# Hospital delivery robot with a locked medicine cabinet

**Who needs it**
- Hospital pharmacies send porters to the wards all day with medicines. They want a self-driving cart that makes the trip alone and keeps its load locked.
- Hospitals order it from our catalogue and put it to work without changing the building.

**Load and route**
- 70 kg of medicines in six pharmacy trays of 400 × 300 × 100 mm
- 1.5 m/s on the level; ramps of 5 %; door sills of 20 mm, the most that DIN 18040-1 allows
- Smooth floors, often wet from mopping; the outside is wiped with disinfectant daily

**Size and mass**
- At most 650 mm wide, 1,000 mm long and 1,550 mm high with the cabinet shut
- Turns round in a corridor 1.3 m wide
- At most 110 kg empty

**Power**
- 10 hours on a charge, with 15 km of driving
- 24 V, to suit our chargers; charges itself at a dock, or by cable

**Safety and care**
- Fit for assessment to ISO 3691-4
- Notices people on every side at lower-leg height, and stops before it touches them, on a mopped floor too
- Doesn't drive with the cabinet unlocked
- One person can free it and push it away without power
- Battery and fuses can be reached with the cabinet in place

**Cost and making**
- 200 a year
- Parts and labour at most €14,000 each
- We are a sheet-metal and welding shop with our own assembly bench. Tooling for the whole product may cost €50,000, and two fitters build each robot.

The designer's answer:

## What the route asks of the wheels

I expect 94 kg empty. For the drives I work with 168 kg laden, 4 kg above 94 + 70.

- **Ramp:** 168 × 9.81 × 0.05 = 82 N. Starting at 0.4 m/s² adds 67 N, and rolling at 2 % adds 33 N. That is 182 N, or 5.7 N m at each of two 125 mm wheels.
- **Sill:** from rest, two front casters on a 20 mm sill need an estimated 425 N, or 13.3 N m a wheel.
- **Speed:** 1.5 m/s is 229 rpm.
- **Cabinet:** I rate its floor for 400 N and each of two shelves for 230 N, so heavy goods go low. Six equal trays of 70 kg in all put 70 × 9.81 / 3 = 229 N on a shelf. Between its lips, 416 mm apart, the 2 mm sheet alone would sag up to 7 mm, so a bar runs under its middle. If the bar bore all 230 N over 644 mm, that would be 18.5 N m, or 63 N/mm², and 6063-T6 yields at about 170. Two more such bars lie on the floor; the four add 0.5 kg.

## Layout

| Question | Chosen | Rejected, and why |
|---|---|---|
| Steering | Two driven wheels near the middle, four casters | A steered front wheel with a fixed axle on the rear caster line: the front corner sweeps a 1.58 m circle, over the 1.3 m corridor |
| Trays | Three levels of two, one behind the other | Two abreast: 600 mm of trays plus the same 70 mm of walls and ways is 670 wide. One column: six levels, even at 110 mm each, put the top tray's rim at 1,120, and the same 442 mm of wiring, roof and beacon above it make 1,562 |
| Cabinet metal | Aluminium | Steel of the same thickness adds about 15 kg in the walls, 5 kg in the door and 5 kg in the floor: 119 kg |
| Detecting people | Two 270° scanners at opposite corners | One at each corner doubles the dearest sensor for the same cover |
| Base covers | Vacuum-formed ABS | An injection mould for an 890 × 580 mm shell would take most of the tooling money |

The axle lies 38 mm behind the middle. The farthest corner is 543 mm from the turning centre, so the robot turns in 1.09 m.

## Keeping the driven wheels on the floor

Six rigid wheels would leave a driven wheel hanging over a dip. So the swivel casters are unsprung, and each drive swings on an 8 mm steel arm, 210 mm from pivot to axle. A spring 282 mm from the pivot gives 4.1 N/mm × 59 mm = 242 N, or 325 N at the wheel. The drive's own weight brings that to about 375 N. Much more would lift the empty robot: only about a fifth of its weight stays on the casters.

The wheel rises 20.5 mm and drops 18 mm between rubber buffers. On a level floor, a sideways shove loads a wheel with at most its grip, 0.6 × 375 = 225 N. Over bushes 101 mm apart that gives 225 × 210 / 101 = 468 N horizontally. The same shove, 70 mm below the pivot, and the wheel's load, 78 mm outside the bushes' middle, add about 410 N vertically. Together that is about 620 N, or 2.3 N/mm² on a 16 × 17 mm bush.

Each bought 24 V, 200 W gearmotor has a 15:1 spur gearbox, a spring-applied brake and a twin encoder. It gives 6 N m continuously and 14.8 N m for two seconds. The motors lie across the robot under an arch in the central bay, and their offset gearboxes lift them clear of the floor.

One Bowden cable opens both brakes. Its twist-lock knob sits behind a magnetic corner cover and works without power. Locked open on a 5 % ramp, it lets the laden robot run away: 82 N downhill against 33 N of rolling resistance. A lever at the push handle that closes the brakes when let go must replace it, with a switch like the knob's that keeps the robot from driving meanwhile; its cable's way down is to be worked out.

## Carrying the cabinet past the shell

Casters, frame posts, load bosses and cabinet legs share four points, 406 × 611 mm apart, so the load runs straight down. The bosses end 1 mm above the plastic deck, and the shell carries none of it. Four M8 bolts go down through the legs into the bosses. A sleeve in each leg takes the bolt's preload.

The door is on the left and opens 180°. A cam lock draws it onto a soft gasket and locks itself as the cam closes; one that waited for its key could be closed but not locked. A sensor faces the locked cam. The safety controller lets the robot drive only while that signal is present.

## Seeing under the shell

The beam lies at 192 mm, in a gap between the skirt lights (top at 186) and the shell's rim (213). Braking forward pulls at the floor, 70 mm below the arms' pivots and 210 mm behind them, which takes load off the driven wheels. On a mopped floor, at a friction of 0.3, each keeps 375 / (1 + 0.3 × 70 / 210) = 341 N, and the two brake 168 kg with 205 N, at 1.2 m/s². From 1.5 m/s that takes 0.92 m. With 0.48 m for response and tolerance, fields of 1.4 m would do on the level. On ramps, the robot's map holds it to a lower speed. Should that fail, a wet ramp leaves 205 − 82 = 123 N of braking and takes 1.54 m, so the scanner fields reach 1.54 + 0.48 = 2.02 m; the robot then stops for people sooner.

## Materials and processes at 200 a year

| Pieces | Material | Process and what it asks |
|---|---|---|
| Bay walls, floors, shelves | S235, 3 mm | Laser and bend, welded, powder coated; pivot holes reamed in line after welding |
| Posts, rails, ties | S235 tube, 30 × 2 | Sawn square |
| Arms | S235, 8 mm | Laser and bend; pivot tube and spring seat welded on |
| Pivot pins, spring guides | Stainless 303 | Turned |
| Hubs, treads | Aluminium 6061-T6, TPU | Turned; tread moulded on, held by a groove and pegs |
| Shell, skirts, roof | ABS, 3 mm wall | Vacuum formed; 1° draft, 3° on skirts; four moulds, as left and right skirts match and the end skirts share one |
| Corner guards and cover, tablet holder | PA12 | Printed, no tooling |
| Subframe | Stainless 304 tube | Sawn, TIG welded, with vent holes |
| Cabinet panels | Aluminium 5052-H32, 1 to 3 mm | Laser and bend, powder coated |
| Corner pillars | Aluminium 6063-T6 | Extruded, bonded and screwed |
| Goods bars | Aluminium 6063-T6 tube, 15 × 1.5 | Sawn square, bonded |
| Light diffusers | PC | Extruded; one die for both lengths |
| Bumpers | HDPE, 20 mm | Routed |

Gearmotors, casters, battery, scanners, controllers, switchgear, tablet, hinges and lock are bought. At this volume their makers' tooling costs us nothing.

## Power and cables

Over ten hours I budget 780 Wh for electronics, 71 for brakes, 50 for converter losses and 275 for 20 km of driving: 1,176 Wh. Nine tenths of a 55 Ah pack at 25.2 V is 1,247 Wh.

The pack feeds an isolator, then a 25 A breaker, in 6 mm² wire. Two contactors in series cut the motor supply. Power runs mostly on the left and signals on the right. The drives' leads have slack for the arms' travel and are tied to bars across the bay. Two sealed deck sockets feed the cabinet, whose trunk cable rises in a duct behind the goods.

## Building and servicing it

1. Weld, ream and coat the frame. Hang the drives and fit the casters.
2. Wire the bay while it is open from above, then lower the electronics tray.
3. Fit scanners, battery, skirts and shell.
4. Set the subframe on two dowels and the cabinet on two pilots. Drive the bolts down through the open top.
5. Close the roof, fit the wiring covers and hang the door.

The fuses are behind the left skirt (four screws), through a notch in the shelf's flange. The battery slides out at the rear once skirt and retaining plate are off.

## Check against the brief

| Target | Verdict |
|---|---|
| 70 kg, six trays | Missed. Five trays fit; the sixth, at the rear of the floor, meets the trunk cable where it comes up through the floor. The cable must come up clear of that tray, at a place still to be found. Each shelf carries its pair, 229 N of six equal trays. The floor trays stand on bars 15 mm high, above the deck bolts' heads, which rise 9.6 mm and leave only 611 − 13 = 598 mm between them for a pair 600 mm long. The doorway is 576 mm wide, so a full pair must be pushed 12 mm aside before either tray comes straight out; floor trays are lifted 35 − 15 = 20 mm over the sill |
| 1.5 m/s, 5 % ramp | Ramp met: holding speed takes 82 + 33 = 115 N, or 3.6 N m of the 6 available; starting takes 5.7 of 14.8 N m, and 182 of at least 205 N of wet grip. Speed not shown on a low charge: 229 rpm is within the 3,500 / 15 = 233 rated at 24 V, but the pack falls to 21 V; the lightly loaded motor's speed there is to be worked out |
| 20 mm sill | Dry, from rest at the front casters: to be tested; 425 N needed, 450 N of grip. Missed from rest on a wet floor, with 225 N of grip, and with the driven wheels or the rear casters against the sill; it must be taken rolling, which is to be tested on a wet floor and from the short run-up left once the front casters are across. Question to the buyer: may a robot stopped at a sill back off for a run-up? |
| Size | Met: 580 × 898 × 1,409 mm, over handle and beacon, of 650 × 1,000 × 1,550 allowed; 607 mm wide if casters on both sides point outward |
| Turning in 1.3 m | Met: 1.09 m |
| 110 kg empty | Met by estimate, 94 kg; to be weighed |
| 10 h, 15 km | To be tested; the budget leaves 6 % even at 20 km, before the stair sensors take their share |
| 24 V, dock and cable | The robot has dock contacts and an inlet. Whether our chargers suit a lithium-ion pack that ends at 29.4 V, and can take the plug that bridges the inlet's third pole, must be settled from their data. At 8 A an empty pack takes about 7 h, and longer with the electronics on |
| Disinfectant | To be tested, above all on the ABS |
| ISO 3691-4 | Missed until the stair sensors and the brake lever are in; then to be assessed |
| People on every side, stopping | Scanners cover all sides; stopping distance to be tested, above all down a wet ramp at full speed, where 1.54 m of the fields' 2.02 m goes on braking |
| No driving unlocked | Not shown: the sensor's face, 33 mm from the lock's axis, is half covered while the 20 mm wide cam is still 18° short of home. The lock must latch before that, or the sensor must shift so that only the latched cam covers it; then to be tested |
| Pushing without power | Missed on a ramp, where brakes locked open let the laden robot run away, until the brake lever is worked out. On the level, brakes release by hand; push force to be tested |
| Battery and fuses | Met: both come free below the cabinet, and the battery's sockets, 210.5 mm up, pass under the shell's rim at 213 |
| €14,000, €50,000 tooling | Not costed; both totals must be worked out before release. Two scanners, formed covers, shared moulds and bought drives serve them |
| 200 a year, two fitters | Open until the hours for each robot are worked out |
| No change to the building | Open: the model has nothing that opens a door. Question to the buyer: which doors and lifts lie on the routes, and how are they worked? |

The design has weak spots. Grip doesn't grow with the load, because the casters are unsprung. The empty robot nods in a full stop; how far, and with what margin against tipping, must be worked out before release. The shell comes off only after the cabinet. The floor sensors help only at low speed, so the map keeps the robot away from stairs. In case it doesn't, sensors must see a stair's edge as far off as the scanner fields reach, whichever way the robot drives, and stop it; their type and price are to be worked out. The model that follows doesn't have these sensors, the brake lever or the trunk cable's new place, and release waits for all three, and for a lock sensor that sees only the latched cam.

design.py (build123d, millimetres) builds the pieces and their assembly, and ends with product, the parts list, where each made piece names the folder of its shop programs. Part 1 of 5:

FILE: design.py
"""Hospital delivery robot: a differential-drive base that carries a locked medicine cabinet.
x is to the robot's right, y forward, z up; the tablet is at the rear."""

from functools import cache
from math import cos, radians, sin, tan

from build123d import *


# Sheet
ARM, HEAVY, PLATE, SHEET, BOX_SHEET, CAGE_SHEET = 8, 5, 3, 2, 1.5, 1
CLEAR = {3: 3.4, 4: 4.5, 5: 5.5, 6: 6.6, 8: 9, 12: 13}  # ISO 273
PANEL_HOLE = 22.3  # IEC 60947-5-1
WELD_NUT_HOLE, WELD_NUT_COLLAR = 14.8, 1.25  # DIN 929 M12
RIVET_HOLE, CLINCH_HOLE, STANDOFF_HOLE, STUD_HOLE, RIVET_NUT_HOLE = 4.1, {3: 4.2, 4: 5.4, 5: 6.4}, 4.2, 4, 6

# Wheels and casters
WHEEL_R, WHEEL_W = 62.5, 32
TRACK, AXLE_Y = 445, -38
CASTER_X, FRONT_Y, REAR_Y, TRAIL = 203, 303, -308, 38
CORNERS = [(CASTER_X, REAR_Y), (-CASTER_X, REAR_Y), (CASTER_X, FRONT_Y), (-CASTER_X, FRONT_Y)]

# Top shell
WALL = 3
BODY_X, BODY_Y, BODY_R = 269, 424, 50
SWELL, SWELL_R, SWELL_FROM = 27, 57, 152  # over the two scanners
RIM_Z, SHOULDER_Z, DECK_Z = 213, 313, 352
DECK_X, DECK_Y, DECK_R, DECK_SLOPE = 242, 396, 23, 18
SHELL_DRAFT, SHELL_EDGE, SHELL_BLEND = 1, 8, 20
BOSS_HOLE = 22
OPENING, SEAM = (-175, -330, 301), 0.8  # the corner cover over the isolator, the breaker and the charging inlet
SOCKET_HOLE, SOCKET_COLLAR = 30, 24  # a grommet seals the deck round each socket

# Skirts and lights
SKIRT_Z, ARCH_Z, LEDGE_Z, UPSTAND_Z = 50, 150, 180, 209
SKIRT_DEPTH, SKIRT_RETURN, SKIRT_DRAFT, SKIRT_EDGE = 49, 20, 3, 7
BAND_R, TONGUE_R, LEDGE_CUT, LEDGE_GAP = 10, 14, LEDGE_Z - 13, 6
SKIRT_SCREW_Z, SKIRT_HOLE = 198, 5.5
SIDE_SKIRT = dict(ends=(-335, 355), tongue=167, arch=75, upstand=280, screws=(-268, -85, 85, 268))
END_SKIRT = dict(ends=(-200, 180), tongue=104, arch=58, upstand=150, screws=(-99, 99))
DIFFUSER_W, DIFFUSER_H, DIFFUSER_NOSE, DIFFUSER_WALL, DIFFUSER_OUT, DIFFUSER_SHORT = 45, 6, 11, 1.5, 29.5, 12
TAPE, LED_SOCKET = (12, 1), 8
GUARD_SCREWS, GUARD_ARM = [(-165, -347), (-192, -347)], 10
PROP_Y, PROP_L, END_PROPS = (-135, 55), SKIRT_DEPTH - WALL - 1, [(-64, 108), (64, 108)]  # they take a kick on a skirt

# Frame
BAY_X, BAY_Y, BAY_Z, BAY_TOP = 85, 372, 50, 260
END_FLANGE_X, END_FLANGE_Z = 110, (122, 210)
MOTOR_ARCH, BULKHEAD_Y, BULKHEAD_Z = 50, 66, 140
SHELF_X, SHELF_Y, SHELF_Z = 219, 364, 157
SHELF_TOP = SHELF_Z + PLATE
FUSE_WAY, FUSE_WAY_Z = (146, 256), 175  # with the left skirt off, a hand reaches the fuses through this notch
TUBE, TUBE_WALL, TUBE_R = 30, 2, 3
FRAME_TOP = DECK_Z - WALL
RAIL_Z = FRAME_TOP - TUBE / 2
POST_L = FRAME_TOP - TUBE - SHELF_TOP
TOP_RAIL_L, TIE_L = FRONT_Y - REAR_Y + TUBE, 2 * CASTER_X - TUBE
MID_Y = (FRONT_Y + REAR_Y) / 2
BOSS_D, BOSS_L, BOSS_THREAD, BOSS_TOP = 18, 38, 24, DECK_Z + 1
BOSS_SEAT, DOWEL_D, DOWEL_L = BOSS_D + 0.25, 10, 10
END_Y = BAY_Y + SHEET
END_SCREW_X, END_SCREW_Z = END_SKIRT["screws"][1], 170
TOP_SCREW_X, TRAY_SCREW_Y, STAY_SCREW_Y, CAGE_SCREW_Y = 70, 270, 338, (-55, 55, 130)
TRAY_Y, TRAY_TOP = 285, BAY_TOP + SHEET
TIE_BAR, TIE_BAR_Y, TIE_BAR_Z = (140, 14), (-150, -75, 0, 95, 150), BAY_TOP - 2 * PLATE
TIE_SLOT, TIE_SLOTS, TIE_SLOT_PITCH = (4, 6), 10, 10
GROMMET_HOLE, GROMMET_Z, GROMMET_Y, TRAY_GROMMET_Y = 38, 222, (-305, -150, 0, 150, 305), (-100, 185)
EDGING_L, EDGING_GRIP, EDGING_WALL, EDGING_R, EDGING_LEAD = 100, 7, 2, 2.5, 1

# Drives and suspension
AXLE = (AXLE_Y, WHEEL_R)
LOW_STAGE, HIGH_STAGE = (1, 15, 60), (0.8, 16, 60)  # module, pinion, wheel: 15 to 1 in all
CLUSTER_ANGLE, MOTOR_ANGLE = 78, -16
LOW_CENTRES, HIGH_CENTRES = (m * (a + b) / 2 for m, a, b in (LOW_STAGE, HIGH_STAGE))
CLUSTER = (AXLE_Y + LOW_CENTRES * cos(radians(CLUSTER_ANGLE)), WHEEL_R + LOW_CENTRES * sin(radians(CLUSTER_ANGLE)))
MOTOR = (CLUSTER[0] + HIGH_CENTRES * cos(radians(MOTOR_ANGLE)), CLUSTER[1] + HIGH_CENTRES * sin(radians(MOTOR_ANGLE)))
ENCODER_X, BRAKE_X, MOTOR_X, GEARBOX_X, ARM_X = 3, 17, 44, 146, 194
MOTOR_R, BRAKE_R, ENCODER_R = 38.5, 35, 22
GEAR_ROOM = (158, 181)
ROTOR_BEARINGS, CLUSTER_BEARINGS = (MOTOR_X + 1, GEARBOX_X - 8), (GEAR_ROOM[0] - 7, GEAR_ROOM[1])
NOSE_D, NOSE_L, GEAR_PCD = 46, 9, 62
GEAR_SCREWS = [(AXLE_Y + GEAR_PCD / 2 * cos(radians(a)), WHEEL_R + GEAR_PCD / 2 * sin(radians(a))) for a in (45, 135, 225, 315)]
HUB_X = (TRACK - WHEEL_W) / 2
HUB_R, HUB_WEB, HUB_DISH_R, HUB_BORE = 55, 20, 47, 17
HUB_HOLES, HUB_HOLE_D, HUB_HOLE_R = 6, 20, 32
KEY, KEY_L, KEYWAY = 5, 16, 10.8  # DIN 6885
TREAD_EDGE, TREAD_KEY, TREAD_KEY_Z = 4, (4, 1.5), 19
TREAD_PEG, TREAD_PEG_Z = (6, 4), 10
PIVOT, BUMP_ANGLE, DROP_ANGLE = (172, 70), 5.6, 4.9
HANGER_X = 204
PIN_D, PIN_HOLE, BUSH_BORE = 15.98, 16, 16.14  # the holes are reamed H7 in line; pressed in, a bush closes to 16.06
PIN_X, PIN_L, PIN_FLAT, PIN_SLOT = BAY_X - PLATE - 2, 137, 5, PLATE + 0.3
KEEPER, KEEPER_X, KEEPER_Z = (34, 22), HANGER_X + HEAVY, PIVOT[1] + PIN_FLAT
KEEPER_SCREWS = [(PIVOT[0] + y, KEEPER_Z + 12) for y in (-9, 9)]
PIVOT_TUBE_D, PIVOT_BORE, PIVOT_TUBE_X, PIVOT_TUBE_L, BUSH_L = 25, 18, BAY_X + 1.5, 116, 17
SPRING_X, SPRING_Y, TAB_Z, TAB_W, TAB_R = 160, -110, 96, 60, 12
SPRING = dict(wire=4, outer=56, active_coils=4.5, free_length=120, fitted_length=SHELF_Z - TAB_Z)  # 4.1 N/mm, 327 N at the wheel; ends ground, solid at 26
GUIDE_D, GUIDE_L, GUIDE_THREAD, BUFFER_BORE = 12, 101, 16, 11.6
GUIDE_SLOT, GUIDE_SLOT_Y = (22, 16), SPRING_Y - 2
SEAT_D, SEAT_PLUG, SEAT_PLUG_PITCH = 46, 7, 31  # the spring's seat
BUMP_BUFFER, REBOUND_BUFFER = (45, 30, 29), (26, 7)

# Brake release
LEVER_X, LEVER_T, LEVER_EYE, EYE_D, LEVER_LEAN, LEVER_ANGLE = 36, 4, 75, 5, 20, 8
EYE = (MOTOR[0] + LEVER_EYE * sin(radians(LEVER_LEAN)), MOTOR[1] + LEVER_EYE * cos(radians(LEVER_LEAN)))
RELEASE, RELEASE_Y, RELEASE_STROKE, RELEASE_NOSE, RELEASE_TAIL = (-243, 256), -325, 21, 16, 40
BOWDEN_D, BOWDEN_WIRE, PIPE_NOSE, PIPE_R, PIPE_BEND = 5, 1.6, 6, 22, 110
BOWDEN_HOLE, BOWDEN_PASS, CLIP_Y, CLIP_Z, CLIP_HIGH = 17, (150, 174), 88, 176, 4.5

# Scanners and small sensors
SCANNER_AT = Pos(233, -388) * Rot(0, 0, -45)
SCANNER_R, SCANNER_BACK = 51, 55
SCANNER_WEB, SCANNER_PLAY, SCANNER_HOLE = SCANNER_BACK + SHEET, 0.4, 6.5  # its bracket
SCANNER_Z = (156, 218, 292, 308)  # hood, housing, system plug, top; the beam lies at 192, 6 above the diffusers
SCANNER_CAP_LINE, SCANNER_SEAM_Z, SCANNER_PLUG_X, SCANNER_SEAM = [(-SCANNER_BACK, 277), (0, 292), (SCANNER_R, 300)], 240, -16, 0.8
SCANNER_SCREWS = [(x, SCANNER_Z[1] + 18) for x in (-38, -2)]
SCANNER_FEET = [(-81, -29), (-81, -9)]
SENSOR_Z, SONAR_X, INFRARED_X, SENSOR_T = 137, 158, 119, 9
HOLDER_PITCH, SONAR_PITCH, INFRARED_PITCH = 14, 49, 17
FLANGE_NUT_Z = (SENSOR_Z - HOLDER_PITCH / 2, SENSOR_Z + HOLDER_PITCH / 2, END_SCREW_Z, SKIRT_SCREW_Z)
CAMERA, CAMERA_PITCH, CAMERA_Z = (100, 28, 40), 45, 135
DOCK, DOCK_Z, DOCK_PITCH, DOCK_SCREW_PITCH = (116, 32, 47), 82, 44, 98
DOCK_NOSE, DOCK_R, DOCK_SPIGOT, SPIGOT_R, DOCK_WEB, DOCK_PILOT = 12, 7, (76, 26), 4, 6, (3.3, 17)
CONTACT_D, CONTACT_BORE, CONTACT_L, CONTACT_THREAD, CONTACT_TAIL = 20, 20.25, 44, 14, 12
TAIL_HOLE, TAIL_LEAD = 11.9, 0.5  # the knurled tail is pressed in
FRONT_WINDOWS = [(CAMERA[0] + 4, CAMERA[1] + 4, CAMERA_Z), (DOCK[0] + 4, DOCK[1] + 4, DOCK_Z)]

# Battery
BOX_X, BOX_L, BOX_H, BOX_SIDE, LID_RIM = 76, 298, 138, 80, 80
BOX_AT = Pos(0, -BAY_Y, BAY_Z + PLATE)
BOX_SCREWS = [(x, END_SCREW_Z) for x, _ in END_PROPS]
LID_SCREWS = [(y, BOX_SIDE - 11) for y in (50, BOX_L - 50)]
GRIP_RIVETS = [(x, z) for x in (-24, 24) for z in (72, 96)]
POWER_SOCKET_X, POWER_SOCKET_Y, DATA_SOCKET, SOCKET_H = 21, (10, 36), (46, 30), 19.5  # sockets and plugs pass under the shell's rim

# Switchgear and electronics
SWITCH_BEND, SWITCH_PANEL, SWITCH_Z = (-CASTER_X - TUBE / 2 - PLATE, -338), 90, (210, 304)
SWITCH_PLANE = Plane((*SWITCH_BEND, 0), x_dir=(1, -1, 0), z_dir=(-1, -1, 0))
ISOLATOR, ROCKER, INLET, BREAKER = (45, 274), (27, 230), (56, 230), (80, 287)
BREAKER_NECK, BREAKER_DEPTH = 10, 35
MAGNETS, MAGNET, COVER_RIB_FROM = [(11, 222), (11, 290), (80, 257)], (10, 3), 41
COVER_RIBS, COVER_RIB_T = (270, 270, 100), 2  # the middle one stops short of the release knob
PEGS, PEG, PEG_HOLE = [(13, 280), (80, 247)], (6, 9), 6.5
KNOB_STEM = [(0, 12), (5, 12), (5, 20), (7, 20), (7, 24), (0, 24)]
ISOLATOR_SCREWS, INLET_SCREWS = [(-20, -20), (20, 20), (-20, 20), (20, -20)], [(-9.5, 12), (9.5, -12)]
DIN_X, DIN_Y, DIN_TOP = 140, -294, SHELF_TOP + 7.5  # EN 60715
POWER_RAIL, PLC_RAIL = (204, 125), (144, 100)  # length, pitch of the screws
DIN_SCREW_IN, POWER_FROM, PLC_W, CLAMP_W = 14, 26, 112.5, 6
POWER_ROW = [("End clamp", CLAMP_W), ("Distribution block", 56), ("End clamp", CLAMP_W),
             ("Contactor", 45), ("Contactor", 45), ("Precharge resistor", 12), ("End clamp", CLAMP_W)]
CONTROLLER_AT, CONTROLLER_PITCH = Pos(-143, 0, SHELF_TOP), (72, 130)
RESISTOR_AT, RESISTOR_PITCH = Pos(-173, 108, SHELF_TOP), (0, 58)
COMPUTER_AT, COMPUTER_PITCH = Pos(146, 5, SHELF_TOP), (68, 164)
CONVERTER_AT, CONVERTER_PITCH = Pos(140, 245, SHELF_TOP), (80, 0)
SHELF_UNITS = {1: [(COMPUTER_AT, COMPUTER_PITCH), (CONVERTER_AT, CONVERTER_PITCH)], -1: [(CONTROLLER_AT, CONTROLLER_PITCH), (RESISTOR_AT, RESISTOR_PITCH)]}
ROUTER_AT, ROUTER_PITCH = Pos(0, -205, TRAY_TOP), (0, 72)
SPEAKER_AT, SPEAKER_PITCH = Pos(0, 105, TRAY_TOP), (68, 0)
STANDOFF, BOARD, TIE_MOUNT = 10, 1.6, 5
FUSE_BOARD, FUSE_BOARD_AT = (92, 90), Pos(-141, 232, SHELF_Z + STANDOFF)
LIGHT_BOARD, LIGHT_BOARD_AT = (100, 116), Pos(0, 0, BAY_TOP + STANDOFF)
BOARD_EDGE = 5
BRANCH_NETS = ["24V_PC", "24V_LIGHT", "24V_RAW", "24V_REG", "24V_PLC", "24V_WLAN", "24V_TOP", "READY"]  # the fuse board's plug; its second row is 0V
CAGE_X, CAGE_TOP, CAGE_Y, VENT_D, VENT_PITCH = 58, 325, (-70, 145), 7, 13
SLOPE_X, SLOPE_FROM, SLOPE_ANGLE, SLOPE_Y = -206, -110, 20, 70
DECK_PLATE_Z, DECK_SOCKETS, SOCKET_MARGIN = 340, [(-60, -272), (-10, -272)], 21

# Subframe and bumpers
LEG_WALL, BAR = 1.5, 25
SLEEVE, PAD_HOLE, FLOOR_HOLE = (15, 20), DOWEL_D + 1, 10
FLOOR_Z = 467
LEG_L = FLOOR_Z - BOSS_TOP - 2 * PLATE
BEARER_L, JOIST_L = FRONT_Y - REAR_Y - TUBE, 2 * CASTER_X - BAR
VENT_HOLE = 3.5
FLOOR_PILOTS = [(CASTER_X, MID_Y), (-CASTER_X, MID_Y)]  # they locate the cabinet on its bearers
BUMPER_X, BUMPER_Y, BUMPER_T, BUMPER_R, BUMPER_EDGE = 258, (-380, -285), 20, 22, 6
BUMPER_NOTCH = (CASTER_X - 19, CASTER_X + 19, REAR_Y - 19)
BUMPER_SCREWS, BUMPER_PILOT = [(x, -309) for x in (-160, -55, 55, 160)], (3.2, 16)

# Cabinet
CAB_X, CAB_Y, CAB_R, CAB_Z = 235, 340, 12, FLOOR_Z + PLATE
PILLAR_X, PILLAR_Y, PILLAR_TOP = 180, 305, 1245
WALL_X, WALL_Y = CAB_X - PLATE, CAB_Y - PLATE
INSIDE_X, INSIDE_Y = WALL_X - SHEET, WALL_Y - SHEET
ROOF_RIM, ROOF_TOP, ROOF_LAP, ROOF_EDGE = 1205, 1263, 4.5, 10
WELL_X, WELL_Y, WELL_R, WELL_DEPTH, WELL_SLOPE, WELL_BLEND = 192, 297, 16, 14, 35, 8  # the roof's sunk middle
SCREW_CAP = (14, 5)
WALL_TOP, WALL_FLANGE, RIVET_IN = ROOF_TOP - WALL, 22, 12.5
END_RIVETS = [(x, -WALL_Y + RIVET_IN) for x in (-130, 0, 130)]
SIDE_RIVETS = [(WALL_X - RIVET_IN, y) for y in (-240, -80, 80, 240)]
CORNER_SCREW_X, CORNER_SCREW_Y, CORNER_SCREW_Z = 203, (319, 292), (1055, 1175)
BRACKET_Y, BRACKET_SCREW_Z = 175, (622, 650)
JUNCTION_Z, JUNCTION_PITCH = 1099, (120, 30)
HANDLE_X, HANDLE_Z, HANDLE_OUT, HANDLE_D, HANDLE_WALL, HANDLE_R = 196, 595, 98, 20, 1.5, 50
HANDLE_PLATE, HANDLE_PITCH = (26, 146), 120
BUTTON_Z, STOP_X, RESET_X, SEND_X = 1120, -115, -66, 155
TABLET, TABLET_X, TABLET_Z = (124, 212, 9), 46, 1074
TABLET_KEYS = [(34, 58), (68, 80)]  # on its right edge
CRADLE_DEPTH, CRADLE_PITCH = 19, (80, 160)
TABLET_PLUG_X, TABLET_PLUG_Z, TABLET_HOLE = 30, 1195, 17
BEACON_X, BEACON_Y, BEACON_Z, BEACON_D, BEACON_SCREW_Z, BEACON_FLUTES = 12, 375, 1308, 70, 11, 18
MAST_D, MAST_WALL, MAST_BORE, MAST_IN = 25, 2, 25.25, 30
CUP_BITE = 0.04  # of a set screw in the mast
MAST_BLOCK, MAST_BLOCK_Z, MAST_SCREW_PITCH, MAST_SCREW_Z, MAST_DUCT, MAST_DUCT_Z = (50, 60, 60), 1135, 34, 45, 16, 17
MAST_Z = MAST_BLOCK_Z + MAST_BLOCK[2] - MAST_IN
MAST_L = BEACON_Z + 20 - MAST_Z
TOP_CAMERA_Z = 1090
SHELF_LEVELS, GOODS_X, GOODS_Y, GOODS_LIPS = (672, 865), (-224, 192), 322, (20, 30)  # each level takes two 400 x 300 x 100 trays
DRIVER_HOLE = 18  # over the deck bolts
GOODS_BAR, GOODS_BAR_X = (15, 1.5, 600), (-120, 115)  # two on the floor lift the trays over the deck bolts' heads; one stiffens each shelf
RUNNER, RUNNER_L, RUNNER_RIVET_X, RUNNER_RIVET_IN = 30, 360, 150, 21.5

# Wiring ways and covers in the cabinet
COVER_X, COVER_Y, COVER_Z, COVER_FLANGE = (-226, 185), 256, (990, 1244), 22
COVER_STUDS = [(-CORNER_SCREW_X, (3 * a + b) / 4) for a, b in (CORNER_SCREW_Z, CORNER_SCREW_Z[::-1])]
COVER_NUTS, LID_PITCH = [(COVER_X[1] - 12, z) for z in (COVER_Z[0] + 60, COVER_Z[1] - 60)], (110, 0)
SPACER_L, JUNCTION_DEPTH = INSIDE_Y - PLATE - COVER_Y - CAGE_SHEET, INSIDE_X - COVER_X[1] - CAGE_SHEET
DUCT, DUCT_Y, DUCT_Z = (25, 30), -235, (570, COVER_Z[0] + SHEET)
FLOOR_GROMMET, TRUNK_D = (160, DUCT_Y), 9.6
LOCK_DUCT, LOCK_DUCT_X, LOCK_DUCT_Z = (10, 8), -217, (888, DUCT_Z[1])

# Door, on the left side
DOOR_Y, DOOR_Z, DOOR_X, DOOR_DEPTH, DOOR_LAP = 300, (486, 1194), -249, 14.2, 19
JAMB_Y, HEAD_JAMB_Y, JAMB_TOP = 288, COVER_Y + 6, COVER_Z[0]  # beside a tray at the shelf's end, the doorway leaves 310
GASKET, GASKET_T, GASKET_W, GASKET_R = (2 * DOOR_Y + 8, DOOR_Z[1] - DOOR_Z[0] + 8), 4, 15, 6
HINGE_X, HINGE_Y, HINGE_Z, HINGE_L, HINGE_PITCH = -255, 312, (600, 980), 50, 30
HINGE_POST_Y, HINGE_DOOR_Y = 317, 281
KNUCKLE, HINGE_NECK, HINGE_PIN, HINGE_THREAD, HINGE_STUD = (12, 14), 9, (6, 45), 14, 10
STIFFENER, STIFFENER_Y = (20, 40, 650), -226
LOCK_Y, LOCK_Z, LOCK_HOLE, LOCK_FLATS, LOCK_WING, CAM_REACH = -264, 840, 19.3, 16.3, 40, 42
LOCK_SENSOR, LOCK_SENSOR_Y, LOCK_SENSOR_PITCH = (35, 28, 5), -316, (0, 16)
SENSOR_HEEL, SENSOR_FACE, SENSOR_FACE_D, SENSOR_SPACER = 8, 19, 12, PLATE + 2

X, Y, Z = Vector(1, 0, 0), Vector(0, 1, 0), Vector(0, 0, 1)
ADD, CUT = Mode.ADD, Mode.SUBTRACT
RAISED, SUNK = ((Align.CENTER, Align.CENTER, end) for end in (Align.MIN, Align.MAX))
HERE, HALF_TURN = Location(), Rot(0, 0, 180)
BOTH_ENDS = [HERE, HALF_TURN]
SIDES = (1, -1)

# Sockets of the bought units: kind, mouth, way out, row of pins
SOCKET_ROOM = {"RJ45": (14, 13.5, 13), "USB-A": (16.5, 8.5, 12), "USB-B": (12.5, 11.5, 9), "USB-C": (12.5, 7, 6.5), "barrel": (10, 10, 9.5),
               "D-sub 9": (31.5, 15.5, 6), "SB50": (36, 16.5, 15), "Micro-Fit 2x2": (7.5, 7.5, 6), "Micro-Fit 2x4": (13.5, 7.5, 6),
               "pluggable 5.08 2": (11, 15.5, 8), "pluggable 5.08 4": (21, 15.5, 8), **{f"pluggable 3.81 {n}": (3.81 * n + 1.5, 11.5, 6) for n in (2, 3, 8, 10, 12, 14)}}
PORTS = {
    "Isolator": {"in": ("ring M6", (0, -11, -33), X, -Z), "out": ("ring M6", (0, 11, -33), Y, -Z)},
    "Breaker": {"in": ("ferrule", (0, 7, -BREAKER_DEPTH), -Z, X), "out": ("ferrule", (0, -7, -BREAKER_DEPTH), -Z, X)},
    "Distribution block": {f"{pole}{n}": ("ferrule", (x, 14 * n - 26, 48), Z, Y) for pole, x in (("plus", 28), ("minus", -28)) for n in (1, 2, 3)},
    "Contactor": {"in": ("ferrule", (28, 0, 80), Z, Y), "out": ("ferrule", (-28, 0, 80), Z, Y), "control": ("ferrule", (0, 12, 80), Z, X)},
    "Precharge resistor": {"in": ("ferrule", (12, 0, 36), Z, Y), "out": ("ferrule", (-12, 0, 36), Z, Y)},
    "Motor controller": {"plus": ("ferrule", (22, -46, 30), Z, X), "minus": ("ferrule", (-22, -46, 30), Z, X), "motors": ("ferrule", (0, 0, 30), Z, Y),
                         "precharge": ("ferrule", (6, -46, 30), Z, X), "logic": ("Micro-Fit 2x2", (39, -58, 16), -Y, X),
                         "usb": ("USB-B", (-5, 58, 17), Y, X), "encoders": ("Micro-Fit 2x4", (20, 58, 17), Y, X), "chopper": ("ferrule", (-24, 40, 30), Z, X)},
    "Computer": {"camera": ("USB-A", (12, 75, 29), Y, X), "controller": ("USB-A", (-10, 75, 29), Y, X), "battery": ("D-sub 9", (-22, 75, 14), Y, X),
                 "lights": ("Micro-Fit 2x2", (38, 75, 30), Y, X), "power": ("pluggable 5.08 2", (22, 75, 13), Y, X),
                 "lan": ("RJ45", (-22, -75, 22), -Y, X), "deck": ("USB-A", (2, -75, 22), -Y, X),
                 "front": ("Micro-Fit 2x2", (26, -75, 22), -Y, X), "rear": ("Micro-Fit 2x2", (42, -75, 22), -Y, X)},
    "Converter": {"power": ("pluggable 5.08 4", (-15, 0, 32), Z, Y)},
    "Safety PLC": {"rear": ("pluggable 3.81 8", (22, -22.5, 95), Z, X), "deck": ("pluggable 3.81 8", (-25, -45, 95), Z, X), "lan": ("RJ45", (5, 0, 95), Z, X),
                   "front": ("pluggable 3.81 8", (28, 22.5, 95), Z, X), "supply": ("pluggable 3.81 3", (-36, 22.5, 95), Z, X),
                   "drives": ("pluggable 3.81 14", (18, 45, 95), Z, X), "speed": ("pluggable 3.81 8", (-29, 45, 95), Z, X)},
    "Access point": {"computer": ("RJ45", (20, 30, 18), Y, X), "plc": ("RJ45", (40, -10, 18), X, Y), "power": ("barrel", (-22, 30, 18), Y, X)},
    "Battery socket": {"power": ("SB50", (0, POWER_SOCKET_Y[1], BOX_H + 10), Y, X)},
    "Battery pack": {"data": ("D-sub 9", (DATA_SOCKET[0], DATA_SOCKET[1] + 10, BOX_H + 10.5), Y, X)},
    "Depth camera": {"usb": ("USB-C", (0, 0, 0), -Z, X)},
    "Deck coupler": {"below": ("USB-A", (0, 0, -16), -Z, Y), "above": ("USB-A", (0, 0, 14), Z, Y)},
    "Junction box": {"trunk": ("pluggable 3.81 10", (35, -28, 24), -Y, X), "buttons": ("pluggable 3.81 12", (38, 28, 24), Y, X),
                     "tablet": ("USB-A", (-5, 28, 30), Y, X), "beacon": ("pluggable 3.81 2", (-70, 0, 30), -X, Y)},
}


# ---------------------------------------------------------------- Features

def at_x(x):
    return Plane.YZ.offset(x)


def at_y(y):
    return Plane.XZ.offset(-y)


def at_z(z):
    return Plane.XY.offset(z)


def aim(point, way, x_dir=None):
    """A place whose z points the given way."""
    return Plane(point, x_dir=x_dir, z_dir=way).location


def grid(pitch, middle=(0, 0)):
    """The corners of a hole pattern; a pitch of 0 gives a pair."""
    return sorted({(middle[0] + a * pitch[0] / 2, middle[1] + b * pitch[1] / 2) for a in SIDES for b in SIDES})


def in_plan(place, points):
    return [tuple((place * Pos(*p)).position)[:2] for p in points]


def board_holes(size):
    return grid((size[0] - 2 * BOARD_EDGE, size[1] - 2 * BOARD_EDGE))


def top_edges(part):
    return part.edges().group_by(Axis.Z)[-1]


def grow(sketch, plane, depth, mode):
    extrude(sketch, amount=depth, dir=tuple(map(abs, plane.z_dir)), mode=mode)


def slab(plane, u0, u1, v0, v1, depth, r=0, mode=ADD):
    """A rectangular pad or pocket."""
    with BuildSketch(plane) as outline:
        with Locations(((u0 + u1) / 2, (v0 + v1) / 2)):
            Rectangle(abs(u1 - u0), abs(v1 - v0))
        if r:
            fillet(outline.vertices(), r)
    grow(outline.sketch, plane, depth, mode)


def block(w, l, z0, z1, r=0, mode=ADD):
    slab(at_z(z0), -w / 2, w / 2, -l / 2, l / 2, z1 - z0, r, mode)


def polygon(plane, corners, r=0):
    with BuildSketch(plane) as outline:
        with BuildLine():
            FilletPolyline(*corners, radius=r, close=True) if r else Polyline(*corners, close=True)
        make_face()
    return outline.sketch


def prism(plane, corners, depth, r=0, mode=ADD):
    grow(polygon(plane, corners, r), plane, depth, mode)


def pins(plane, points, d, depth, mode=ADD):
    with BuildSketch(plane) as circles:
        with Locations(*points):
            Circle(d / 2)
    grow(circles.sketch, plane, depth, mode)


def holes(plane, points, d, depth):
    pins(plane, points, d, depth, CUT)


def disc(d, z0, z1, mode=ADD):
    pins(at_z(z0), [(0, 0)], d, z1 - z0, mode)


def hexagon(flats, z0, z1, mode=ADD):
    with BuildSketch(at_z(z0)) as outline:
        RegularPolygon(flats / 2, 6, major_radius=False)
    extrude(outline.sketch, amount=z1 - z0, mode=mode)


def turned(profile, mode=ADD):
    """A profile of (radius, z), revolved about z."""
    revolve(polygon(Plane.XZ, profile), Axis.Z, mode=mode)


def lobes(plane, circles, depth, mode=ADD):
    """The outline of a belt laid counter-clockwise round circles of (centre, radius)."""
    spans = []
    for (a, ra), (b, rb) in zip(circles, circles[1:] + circles[:1]):
        run = Vector(b) - Vector(a)
        lean = (ra - rb) / run.length
        out = run.normalized() * lean + run.normalized().cross(Z) * (1 - lean**2) ** 0.5
        spans.append((Vector(a) + out * ra, Vector(b) + out * rb))
    with BuildSketch(plane) as outline:
        with BuildLine():
            for (start, end), (following, _) in zip(spans, spans[1:] + spans[:1]):
                Line(start, end)
                TangentArc(end, following, tangent=end - start)
        make_face()
    grow(outline.sketch, plane, depth, mode)


def bent_line(points, radii):
    start = points[0]
    for before, corner, after, r in zip(points, points[1:], points[2:], radii):
        a, b = (corner - before).normalized(), (after - corner).normalized()
        setback = r * a.cross(b).length / (1 + a.dot(b))
        Line(start, corner - a * setback)
        start = corner + b * setback
        TangentArc(corner - a * setback, start, tangent=a)
    Line(start, points[-1])


def folded(plane, path, t, depth, inside=None):
    """A bent strip. The metal lies to the left of the path; the usual inside radius is one thickness."""
    inside = inside or t
    near = [Vector(p) for p in path]
    left = [Z.cross(b - a).normalized() for a, b in zip(near, near[1:])]
    far = [p + (a + b) * (t / (1 + a.dot(b))) for p, a, b in zip(near, left[:1] + left, left + left[-1:])]
    radii = [inside + t if a.cross(b).Z > 0 else inside for a, b in zip(left, left[1:])]
    with BuildSketch(plane) as section:
        with BuildLine():
            bent_line(near, radii)
            bent_line(far, [2 * inside + t - r for r in radii])
            Line(near[0], far[0])
            Line(near[-1], far[-1])
        make_face()
    grow(section.sketch, plane, depth, ADD)


def square_tube(size, wall, length):
    block(size, size, -length / 2, length / 2, TUBE_R)
    block(size - 2 * wall, size - 2 * wall, -length / 2, length / 2, TUBE_R - wall, CUT)


def tapped(plane, points, d, depth):
    """Blind threads with their deeper core holes."""
    holes(plane, points, d, depth)
    holes(plane, points, {5: 4.2, 6: 5, 8: 6.8}[d], depth + 3 * depth / abs(depth))


def sockets(unit):
    for kind, mouth, out, row in PORTS[unit].values():
        w, h, depth = SOCKET_ROOM.get(kind, (0, 0, 0))
        if depth:
            with Locations(aim(mouth, out, row)):
                Box(w, h, depth, align=SUNK, mode=CUT)
                Box(0.6 * w, 0.25 * h, depth, align=SUNK)  # contact carrier


def vents(plane, columns, rows):
    with BuildSketch(plane) as field:
        with GridLocations(VENT_PITCH, VENT_PITCH, columns, rows):
            Circle(VENT_D / 2)
    extrude(field.sketch, amount=2 * CAGE_SHEET, both=True, mode=CUT)


def mirrored(piece, plane=Plane.YZ):
    with BuildPart() as other:
        add(piece)
        mirror(about=plane, mode=Mode.REPLACE)
    return other.part


# ---------------------------------------------------------------- Covers of the base

@cache
def shell_form(inset):
    half = [(BODY_X, BODY_Y), (0, BODY_Y), (-BODY_X - SWELL, BODY_Y + SWELL), (-BODY_X, SWELL_FROM)]
    step = inset * tan(radians(45 - DECK_SLOPE / 2))
    with BuildPart() as form:
        with BuildSketch(at_z(RIM_Z)):
            with BuildLine():
                FilletPolyline(*half, *[(-x, -y) for x, y in half], radius=[BODY_R, 100, SWELL_R, 100] * 2, close=True)
            make_face()
            if inset:
                offset(amount=-inset)
        extrude(amount=SHOULDER_Z - RIM_Z - inset, taper=SHELL_DRAFT)
        fillet(top_edges(form), SHELL_EDGE - inset)
        with BuildSketch(at_z(SHOULDER_Z - inset)):
            RectangleRounded(2 * (DECK_X - step), 2 * (DECK_Y - step), DECK_R - step)
        extrude(amount=DECK_Z - SHOULDER_Z, taper=DECK_SLOPE)
        fillet(top_edges(form), SHELL_EDGE - inset)
        shoulder = form.faces().filter_by(Plane.XY).sort_by(Axis.Z)[1]
        fillet(shoulder.inner_wires()[0].edges(), SHELL_BLEND + inset)
    return form.part


def make_top_shell():
    with BuildPart() as shell:
        add(shell_form(0))
        add(shell_form(WALL), mode=CUT)
        holes(at_z(FRAME_TOP), CORNERS, BOSS_HOLE, WALL)
        holes(at_z(FRAME_TOP), DECK_SOCKETS, SOCKET_HOLE, WALL)
        corner_opening(0, CUT)
    return shell.part


def corner_opening(gap, mode):
    x, y, z = (edge - gap for edge in OPENING)
    slab(at_z(RIM_Z), -2 * BODY_X, x, -2 * BODY_Y, y, z - RIM_Z, mode=mode)


def on_panel(points, d, length, mode):
    with Locations(SWITCH_PLANE), Locations(*points):
        Cylinder(d / 2, length, align=RAISED, mode=mode)


def make_corner_cover():
    """It pulls off by its lower edge, for switching on, resetting the breaker, charging by cable and releasing the brakes. Two pegs locate it, and magnets hold it on them."""
    (peg, peg_l), reach = PEG, 90
    posts = [(MAGNETS, MAGNET[0] + 4, reach), (PEGS, peg + 3, reach)]
    with BuildPart() as cover:
        corner_opening(SEAM, ADD)
        for post in posts:
            on_panel(*post, ADD)
        add(shell_form(0), mode=Mode.INTERSECT)
        with BuildPart(mode=CUT):
            add(shell_form(WALL))
            for post in posts:
                on_panel(*post, CUT)
            for magnet, span in zip(MAGNETS, COVER_RIBS):
                with Locations(SWITCH_PLANE.offset(COVER_RIB_FROM)), Locations(magnet):
                    Box(span, COVER_RIB_T, reach, align=RAISED, mode=CUT)
        on_panel(MAGNETS, MAGNET[0] + 0.2, MAGNET[1], CUT)
        with Locations(SWITCH_PLANE.offset(-PLATE)), Locations(*PEGS):
            Cylinder(peg / 2, PLATE, align=RAISED)
            Cone(peg / 4, peg / 2, peg_l - PLATE, align=SUNK)
    return cover.part


def make_magnet():
    with BuildPart() as magnet:
        disc(MAGNET[0], 0, MAGNET[1])
    return magnet.part


def skirt_outline(ends, tongue, arch):
    a, b = ends
    corners = [(a, LEDGE_Z), (a, ARCH_Z), (-tongue, ARCH_Z), (-tongue, SKIRT_Z), (tongue, SKIRT_Z), (tongue, ARCH_Z), (b, ARCH_Z), (b, LEDGE_Z)]
    return polygon(Plane.XY, corners, [BAND_R, BAND_R, arch, TONGUE_R, TONGUE_R, arch, BAND_R, BAND_R])


@cache
def skirt_form(ends, tongue, arch, inset):
    """A skirt lies with y up and z outward from the frame."""
    with BuildPart() as form:
        with BuildSketch():
            add(skirt_outline(ends, tongue, arch))
            if inset:
                offset(amount=-inset)
        extrude(amount=SKIRT_DEPTH - inset, taper=SKIRT_DRAFT)
        fillet(top_edges(form), SKIRT_EDGE - inset)
    return form.part


def skirt(ends, tongue, arch, upstand, screws, windows=()):
    with BuildPart() as panel:
        add(skirt_form(ends, tongue, arch, 0))
        prism(at_x(-upstand), [(LEDGE_Z - 1, 0), (UPSTAND_Z, 0), (UPSTAND_Z, WALL), (LEDGE_Z + 0.6, WALL), (LEDGE_Z - 1, WALL + 1.6)], 2 * upstand)
        add(skirt_form(ends, tongue, arch, WALL), mode=CUT)
        slab(at_z(0), ends[0] - 1, ends[1] + 1, 0, LEDGE_CUT, SKIRT_DEPTH - SKIRT_RETURN, mode=CUT)  # room for wheels and casters
        for side, end in zip((-1, 1), ends):
            slab(at_z(0), side * upstand, end + side, 0, UPSTAND_Z, LEDGE_GAP, mode=CUT)
        holes(at_z(0), [(u, SKIRT_SCREW_Z) for u in screws], SKIRT_HOLE, WALL)
        for w, h, z in windows:
            slab(at_z(SKIRT_DEPTH), -w / 2, w / 2, z - h / 2, z + h / 2, -WALL, 8, CUT)
    return panel.part


def make_side_skirt():
    return skirt(**SIDE_SKIRT)


def make_rear_skirt():
    return skirt(**END_SKIRT)


def make_front_skirt():
    return skirt(**END_SKIRT, windows=FRONT_WINDOWS)


def make_side_prop():
    tip = SHELF_X + PROP_L
    with BuildPart() as prop:
        prism(at_y(-PLATE / 2), [(188, SHELF_Z), (SHELF_X - 2 * PLATE, SHELF_Z), (tip, 100), (tip, 72), (tip - 16, 72)], PLATE, [1, 1, 5, 5, 5])
    return prop.part


def make_end_prop():
    with BuildPart() as spacer:
        hexagon(7, 0, PROP_L)
        disc(4, -6, 0)
        disc(3.3, PROP_L - 8, PROP_L, CUT)
    return spacer.part


def light_length(of):
    return of["ends"][1] - of["ends"][0] - 2 * DIFFUSER_SHORT


def diffuser_section():
    w, h, t = DIFFUSER_W / 2, DIFFUSER_H, DIFFUSER_WALL
    toe, sole = w - 2 - TAPE[0], TAPE[1]
    outside = [(toe, sole), (w, sole), (w, h), (-w, h), (-w, -DIFFUSER_NOSE)]
    inside = [(t - w, -DIFFUSER_NOSE), (t - w, h - t), (w - t, h - t), (w - t, sole + t), (toe, sole + t)]
    return polygon(Plane.XY, outside + inside, [0.5, 2, 2, 6 + t, 0.5, 0.5, 6, 0.5, 0.5, 0.5])


def make_diffuser(of):
    with BuildPart() as diffuser:
        extrude(diffuser_section(), amount=light_length(of) / 2, both=True)
    return diffuser.part


def make_tape(of):
    half, heel = light_length(of) / 2, DIFFUSER_W / 2 - 2
    with BuildPart() as tape:
        slab(at_z(-half), heel - TAPE[0], heel, 0, TAPE[1], 2 * half)
    return tape.part


def make_led_strip(of, way):
    half = light_length(of) / 2
    with BuildPart() as strip:
        slab(at_z(-way * half), -5, 5, 0, 3, way * (2 * half + 1))
        slab(at_z(way * (half + 1)), -5, 5, 0, 6.5, way * (LED_SOCKET - 1))  # JST PA socket
    return strip.part


def make_corner_guard():
    x, y = -SHELF_X - SKIRT_DEPTH, -END_Y - SKIRT_DEPTH
    x_end, y_end = END_SKIRT["ends"][0] - 2, -SIDE_SKIRT["ends"][1] - 2
    neck = [(x_end, -END_Y - 2), (-SHELF_X - 2, y_end)]
    with BuildPart() as guard:
        outline = polygon(Plane.XY, [(x, y_end), (x, y), (x_end, y), *neck], [6, BODY_R, 6, 6, 6])
        grow(Pos(0, 0, ARCH_Z) * outline, Plane.XY, LEDGE_Z - ARCH_Z, ADD)
        fillet(top_edges(guard), 5)
        with BuildSketch(at_z(ARCH_Z)) as hollow:
            add(outline)
            offset(amount=-WALL)
        grow(hollow.sketch, Plane.XY, LEDGE_Z - ARCH_Z - WALL, CUT)
        prism(at_z(SHELF_TOP), [(x_end - 59.5, y_end - 40.5), (x_end - 40.5, y_end - 59.5), (-188, -SHELF_Y), (-152, -SHELF_Y), (-152, -332), (-198, -332)], GUARD_ARM, 4)
        holes(at_z(SHELF_TOP), GUARD_SCREWS, CLEAR[5], GUARD_ARM)
    return guard.part


# ---------------------------------------------------------------- Frame

def make_bay_wall():
    inner, end = BAY_X - PLATE, BAY_Y - 2 * PLATE
    with BuildPart() as wall:
        folded(at_y(-end), [(BAY_X, BAY_Z), (BAY_X, BAY_TOP), (TOP_SCREW_X - 10, BAY_TOP)], PLATE, 2 * end)
        folded(at_z(END_FLANGE_Z[0]), [(END_FLANGE_X, BAY_Y), (inner, BAY_Y), (inner, -BAY_Y), (END_FLANGE_X, -BAY_Y)], PLATE, END_FLANGE_Z[1] - END_FLANGE_Z[0])
        slab(at_x(inner), -MOTOR_ARCH, MOTOR_ARCH, 0, SHELF_Z - PLATE, PLATE, 35, CUT)
        holes(at_x(inner), [(side * PIVOT[0], PIVOT[1]) for side in SIDES], PIN_HOLE, PLATE)
        holes(at_x(inner), [(y, GROMMET_Z) for y in GROMMET_Y], GROMMET_HOLE, PLATE)
        holes(at_x(inner), [(-BOWDEN_PASS[0], BOWDEN_PASS[1])], BOWDEN_HOLE, PLATE)
        holes(at_z(BAY_TOP), [(TOP_SCREW_X, side * y) for side in SIDES for y in (*CAGE_SCREW_Y[1:], TRAY_SCREW_Y, STAY_SCREW_Y)], CLINCH_HOLE[4], -PLATE)
        for side in SIDES:
            holes(at_y(side * BAY_Y), [(END_SCREW_X, z) for z in FLANGE_NUT_Z], CLINCH_HOLE[4], -side * PLATE)
    return wall.part


def make_bay_floor():
    with BuildPart() as floor:
        folded(at_x(PLATE - BAY_X), [(BULKHEAD_Y, BULKHEAD_Z), (BULKHEAD_Y, BAY_Z), (BAY_Y - 2 * PLATE, BAY_Z)], PLATE, 2 * (BAY_X - PLATE))
    return floor.part


def make_tie_bar():
    """The drives' looms are tied to these bars from above, before the tray covers the bay."""
    with BuildPart() as bar:
        block(*TIE_BAR, 0, PLATE, 2)
        with BuildSketch(), GridLocations(TIE_SLOT_PITCH, 0, TIE_SLOTS, 1):
            RectangleRounded(*TIE_SLOT, 1)
        extrude(amount=PLATE, mode=CUT)
    return bar.part


def din_screws(side):
    _, pitch = PLC_RAIL if side > 0 else POWER_RAIL
    return [(side * DIN_X, DIN_Y + DIN_SCREW_IN + y) for y in (0, pitch)]


def shelf_nuts(side):
    """A shelf's fixings, by thread."""
    scanner_end, guard_end = BOTH_ENDS[::side]
    return {4: din_screws(side) + [point for at, pitch in SHELF_UNITS[side] for point in in_plan(at, grid(pitch))],
            5: in_plan(scanner_end * SCANNER_AT, SCANNER_FEET) + in_plan(guard_end, GUARD_SCREWS)}


def side_shelf(side):
    scanner_end = BOTH_ENDS[::side][0]
    flange = SIDE_SKIRT["upstand"]
    outline = [(BAY_X, -SHELF_Y), (SHELF_X - 39, -SHELF_Y), (SHELF_X, 39 - SHELF_Y), (SHELF_X, SHELF_Y - 12), (SHELF_X - 12, SHELF_Y), (BAY_X, SHELF_Y)]
    with BuildPart() as shelf:
        prism(at_z(SHELF_Z), in_plan(scanner_end, outline), PLATE)
        slab(at_z(SHELF_Z), side * (SHELF_X - 3 * PLATE), side * SHELF_X, -flange - 4, flange + 4, PLATE, mode=CUT)  # bend reliefs
        folded(at_y(-flange), [(side * BAY_X, SHELF_Z), (side * SHELF_X, SHELF_Z), (side * SHELF_X, UPSTAND_Z)][::side], PLATE, 2 * flange)
        holes(at_x(side * SHELF_X), [(y, SKIRT_SCREW_Z) for y in SIDE_SKIRT["screws"]], CLINCH_HOLE[4], -side * PLATE)
        holes(at_z(SHELF_Z), [(side * CASTER_X, y) for y in (REAR_Y, FRONT_Y)], WELD_NUT_HOLE, PLATE)
        holes(at_z(SHELF_Z), [(side * SPRING_X, SPRING_Y)], CLEAR[6], PLATE)
        for d, points in shelf_nuts(side).items():
            holes(at_z(SHELF_Z), points, CLINCH_HOLE[d], PLATE)
        if side < 0:
            holes(at_z(SHELF_Z), in_plan(FUSE_BOARD_AT, board_holes(FUSE_BOARD)), STANDOFF_HOLE, PLATE)
            slab(at_x(-SHELF_X), *FUSE_WAY, FUSE_WAY_Z, BAY_TOP, PLATE, 10, CUT)
    return shelf.part


def make_right_shelf():
    return side_shelf(1)


def make_left_shelf():
    return side_shelf(-1)


def make_pivot_hanger():
    y = PIVOT[0]
    with BuildPart() as hanger:
        prism(at_x(-HEAVY / 2), [(y - 20, BAY_Z), (y + 19, BAY_Z), (y + 30, SHELF_Z), (y - 54, SHELF_Z)], HEAVY, [14, 14, 1, 1])
        holes(at_x(-HEAVY / 2), [PIVOT], PIN_HOLE, HEAVY)
        holes(at_x(-HEAVY / 2), KEEPER_SCREWS, 5, HEAVY)
    return hanger.part


def make_frame_post():
    with BuildPart() as post:
        square_tube(TUBE, TUBE_WALL, POST_L)
    return post.part


def make_top_rail():
    with BuildPart() as rail:
        square_tube(TUBE, TUBE_WALL, TOP_RAIL_L)
        holes(at_y(TUBE / 2), grid((0, FRONT_Y - REAR_Y)), BOSS_SEAT, -TUBE)
    return rail.part


def make_top_tie():
    with BuildPart() as tie:
        square_tube(TUBE, TUBE_WALL, TIE_L)
        holes(at_x(TUBE / 2), grid((0, 2 * TOP_SCREW_X)), RIVET_NUT_HOLE, -TUBE_WALL)
    return tie.part


def make_load_boss():
    """It passes through both walls of its rail and is welded underneath, so that the shell lies flat.
    Thread and dowel seat are drilled in the welded frame, from one jig."""
    r, seat = DOWEL_D / 2, DOWEL_L / 2
    with BuildPart() as boss:
        disc(BOSS_D, -BOSS_L, 0)
        chamfer(top_edges(boss), 0.5)
        turned([(0, 0), (r + 0.3, 0), (r, -0.3), (r, -seat), (0, -seat - 0.6 * r)], CUT)
        tapped(at_z(0), [(0, 0)], 8, -BOSS_THREAD)
    return boss.part


def make_stay():
    with BuildPart() as stay:
        folded(at_x(-10), [(-30, 0), (0, 0), (0, FRAME_TOP - BAY_TOP - 4)], SHEET, 20)
        holes(at_y(0), [(0, RAIL_Z - BAY_TOP)], CLEAR[4], -SHEET)
        with BuildSketch():
            SlotCenterPoint((0, TOP_RAIL_L / 2 - STAY_SCREW_Y), (0, TOP_RAIL_L / 2 - STAY_SCREW_Y + 3), CLEAR[4])
        extrude(amount=SHEET, mode=CUT)
    return stay.part


def make_switch_bracket():
    tip = SWITCH_PLANE.from_local_coords((SWITCH_PANEL, 0))
    with BuildPart() as bracket:
        folded(at_z(SWITCH_Z[0]), [(SWITCH_BEND[0], REAR_Y + 6), SWITCH_BEND, (tip.X, tip.Y)], PLATE, SWITCH_Z[1] - SWITCH_Z[0])
        with BuildSketch(SWITCH_PLANE):
            with Locations(ISOLATOR):
                Circle(20.5)
                with Locations(*ISOLATOR_SCREWS):
                    Circle(CLINCH_HOLE[4] / 2)
            with Locations(INLET):
                Circle(12)  # XLR, D size
                with Locations(*INLET_SCREWS):
                    Circle(1.5)
            with Locations(ROCKER):
                Rectangle(13, 19.2)
            with Locations(BREAKER):
                Circle(BREAKER_NECK / 2 + 0.15)
            with Locations(*PEGS):
                Circle(PEG_HOLE / 2)
        extrude(amount=-PLATE, mode=CUT)
    return bracket.part


def make_release_tab():
    x, z = RELEASE
    with BuildPart() as tab:
        prism(at_y(RELEASE_Y), [(SWITCH_BEND[0], z - 18), (SWITCH_BEND[0], z + 18), (x - 14, z + 18), (x - 14, z - 18)], -PLATE, [0.5, 0.5, 6, 6])
        holes(at_y(RELEASE_Y), [RELEASE], 12.5, -PLATE)
    return tab.part


def make_socket_plate():
    (left, y), (right, _) = DECK_SOCKETS
    with BuildPart() as plate:
        slab(at_z(DECK_PLATE_Z), left - SOCKET_MARGIN, right + SOCKET_MARGIN, REAR_Y + TUBE / 2, y + SOCKET_MARGIN, PLATE, 2)
        holes(at_z(DECK_PLATE_Z), DECK_SOCKETS, PANEL_HOLE, PLATE)
    return plate.part

def end_plate():
    half = [(BAY_X, BAY_Z + 2), (BAY_X, 156), (END_FLANGE_X, 156), (END_FLANGE_X, UPSTAND_Z), (72, UPSTAND_Z), (42, 178)]
    prism(at_y(-END_Y), half + [(-x, z) for x, z in reversed(half)], SHEET, 3)
    holes(at_y(-END_Y), [(side * END_SCREW_X, z) for side in SIDES for z in (END_SCREW_Z, SKIRT_SCREW_Z)], CLEAR[4], SHEET)


def make_retaining_plate():
    with BuildPart() as plate:
        end_plate()
        slab(at_y(-END_Y), -48, 48, 76, 162, SHEET, 10, CUT)  # the battery's handle
        holes(at_y(-END_Y), BOX_SCREWS + END_PROPS, CLEAR[4], SHEET)
    return plate.part


def camera_holes(plane, z):
    holes(plane, grid((CAMERA_PITCH, 0), (0, z)), CLEAR[3], SHEET)
    holes(plane, [(0, z)], 20, SHEET)


def make_front_plate():
    w, h = (size / 2 + 0.5 for size in DOCK_SPIGOT)
    with BuildPart() as plate:
        end_plate()
        camera_holes(at_y(-END_Y), CAMERA_Z)
        holes(at_y(-END_Y), END_PROPS, CLINCH_HOLE[4], SHEET)
        slab(at_y(-END_Y), -w, w, DOCK_Z - h, DOCK_Z + h, SHEET, SPIGOT_R, CUT)
        holes(at_y(-END_Y), grid((DOCK_SCREW_PITCH, 0), (0, DOCK_Z)), CLEAR[4], SHEET)
    return plate.part


def make_tray():
    with BuildPart() as tray:
        block(2 * BAY_X, 2 * TRAY_Y, BAY_TOP, TRAY_TOP, 5)
        holes(at_z(BAY_TOP), [(side * TOP_SCREW_X, y) for side in SIDES for y in (*CAGE_SCREW_Y, TRAY_SCREW_Y, -TRAY_SCREW_Y)], CLEAR[4], SHEET)
        holes(at_z(BAY_TOP), [(0, y) for y in TRAY_GROMMET_Y], GROMMET_HOLE, SHEET)
        holes(at_z(BAY_TOP), in_plan(LIGHT_BOARD_AT, board_holes(LIGHT_BOARD)), STANDOFF_HOLE, SHEET)
        holes(at_z(BAY_TOP), in_plan(ROUTER_AT, grid(ROUTER_PITCH)) + in_plan(SPEAKER_AT, grid(SPEAKER_PITCH)), CLINCH_HOLE[3], SHEET)
    return tray.part


def make_board_cage():
    half = [(BAY_X - 1, TRAY_TOP), (CAGE_X, TRAY_TOP), (CAGE_X, CAGE_TOP)]
    middle = sum(CAGE_Y) / 2
    with BuildPart() as cage:
        folded(at_y(CAGE_Y[0]), [(-x, z) for x, z in half] + half[::-1], CAGE_SHEET, CAGE_Y[1] - CAGE_Y[0])
        vents(Plane((0, middle, CAGE_TOP)), 8, 15)
        holes(at_z(TRAY_TOP), [(side * TOP_SCREW_X, y) for side in SIDES for y in CAGE_SCREW_Y], CLEAR[4], CAGE_SHEET)
    return cage.part


def make_controller_cage():
    high = TRAY_TOP + CAGE_SHEET
    low = high - (SLOPE_FROM - SLOPE_X) * tan(radians(SLOPE_ANGLE))
    with BuildPart() as cage:
        folded(at_y(-SLOPE_Y), [(SLOPE_X, SHELF_TOP), (SLOPE_X, low), (SLOPE_FROM, high), (-CAGE_X - 5, high)], CAGE_SHEET, 2 * SLOPE_Y)
        vents(Plane(Pos((SLOPE_X + SLOPE_FROM) / 2, 0, (low + high) / 2) * Rot(0, -SLOPE_ANGLE, 0)), 6, 10)
        holes(at_z(high), [(-TOP_SCREW_X, y) for y in CAGE_SCREW_Y[:2]], CLEAR[4], CAGE_SHEET)
    return cage.part


def make_scanner_bracket():
    """The scanner goes in with play and is levelled in the wide holes; then the screws spring the cheeks onto it."""
    back, cheek, low = -SCANNER_WEB, SCANNER_R + SCANNER_PLAY + SHEET, SCANNER_Z[1] + 2
    with BuildPart() as bracket:
        folded(at_z(low), [(10, cheek), (back, cheek), (back, -cheek), (10, -cheek)], SHEET, 46)
        prism(at_y(-cheek), [(back + 12, low + 46), (10, low + 28), (10, low + 46)], 2 * cheek, mode=CUT)
        holes(at_y(-cheek), SCANNER_SCREWS, SCANNER_HOLE, 2 * cheek)
    return bracket.part


def make_scanner_foot():
    back = -SCANNER_WEB
    with BuildPart() as foot:
        folded(at_y(-38), [(back - 32, SHELF_TOP), (back, SHELF_TOP), (back, SCANNER_Z[1] + 44)], HEAVY, 38)
        holes(at_z(SHELF_TOP), SCANNER_FEET, CLEAR[5], HEAVY)
    return foot.part


def make_sensor_holder():
    with BuildPart() as holder:
        slab(at_z(0), BAY_X + 4, SONAR_X + 30, -13, 13, PLATE, 3)
        holes(at_z(0), grid((0, HOLDER_PITCH), (END_SCREW_X, 0)), CLEAR[4], PLATE)
        holes(at_z(0), grid((SONAR_PITCH, 0), (SONAR_X, 0)) + grid((0, INFRARED_PITCH), (INFRARED_X, 0)), 3, PLATE)
    return holder.part


def make_contact_block():
    w, h, depth = DOCK
    with BuildPart() as body:
        block(w, h, 0, depth - DOCK_NOSE)
        block(w, h, 0, depth, DOCK_R)
        block(*DOCK_SPIGOT, -DOCK_WEB, 0, SPIGOT_R)
        holes(at_z(DOCK_WEB), grid((DOCK_PITCH, 0)), CONTACT_BORE, depth)
        holes(at_z(-DOCK_WEB), grid((DOCK_PITCH, 0)), TAIL_HOLE, 2 * DOCK_WEB)
        holes(at_z(0), grid((DOCK_SCREW_PITCH, 0)), *DOCK_PILOT)
    return body.part
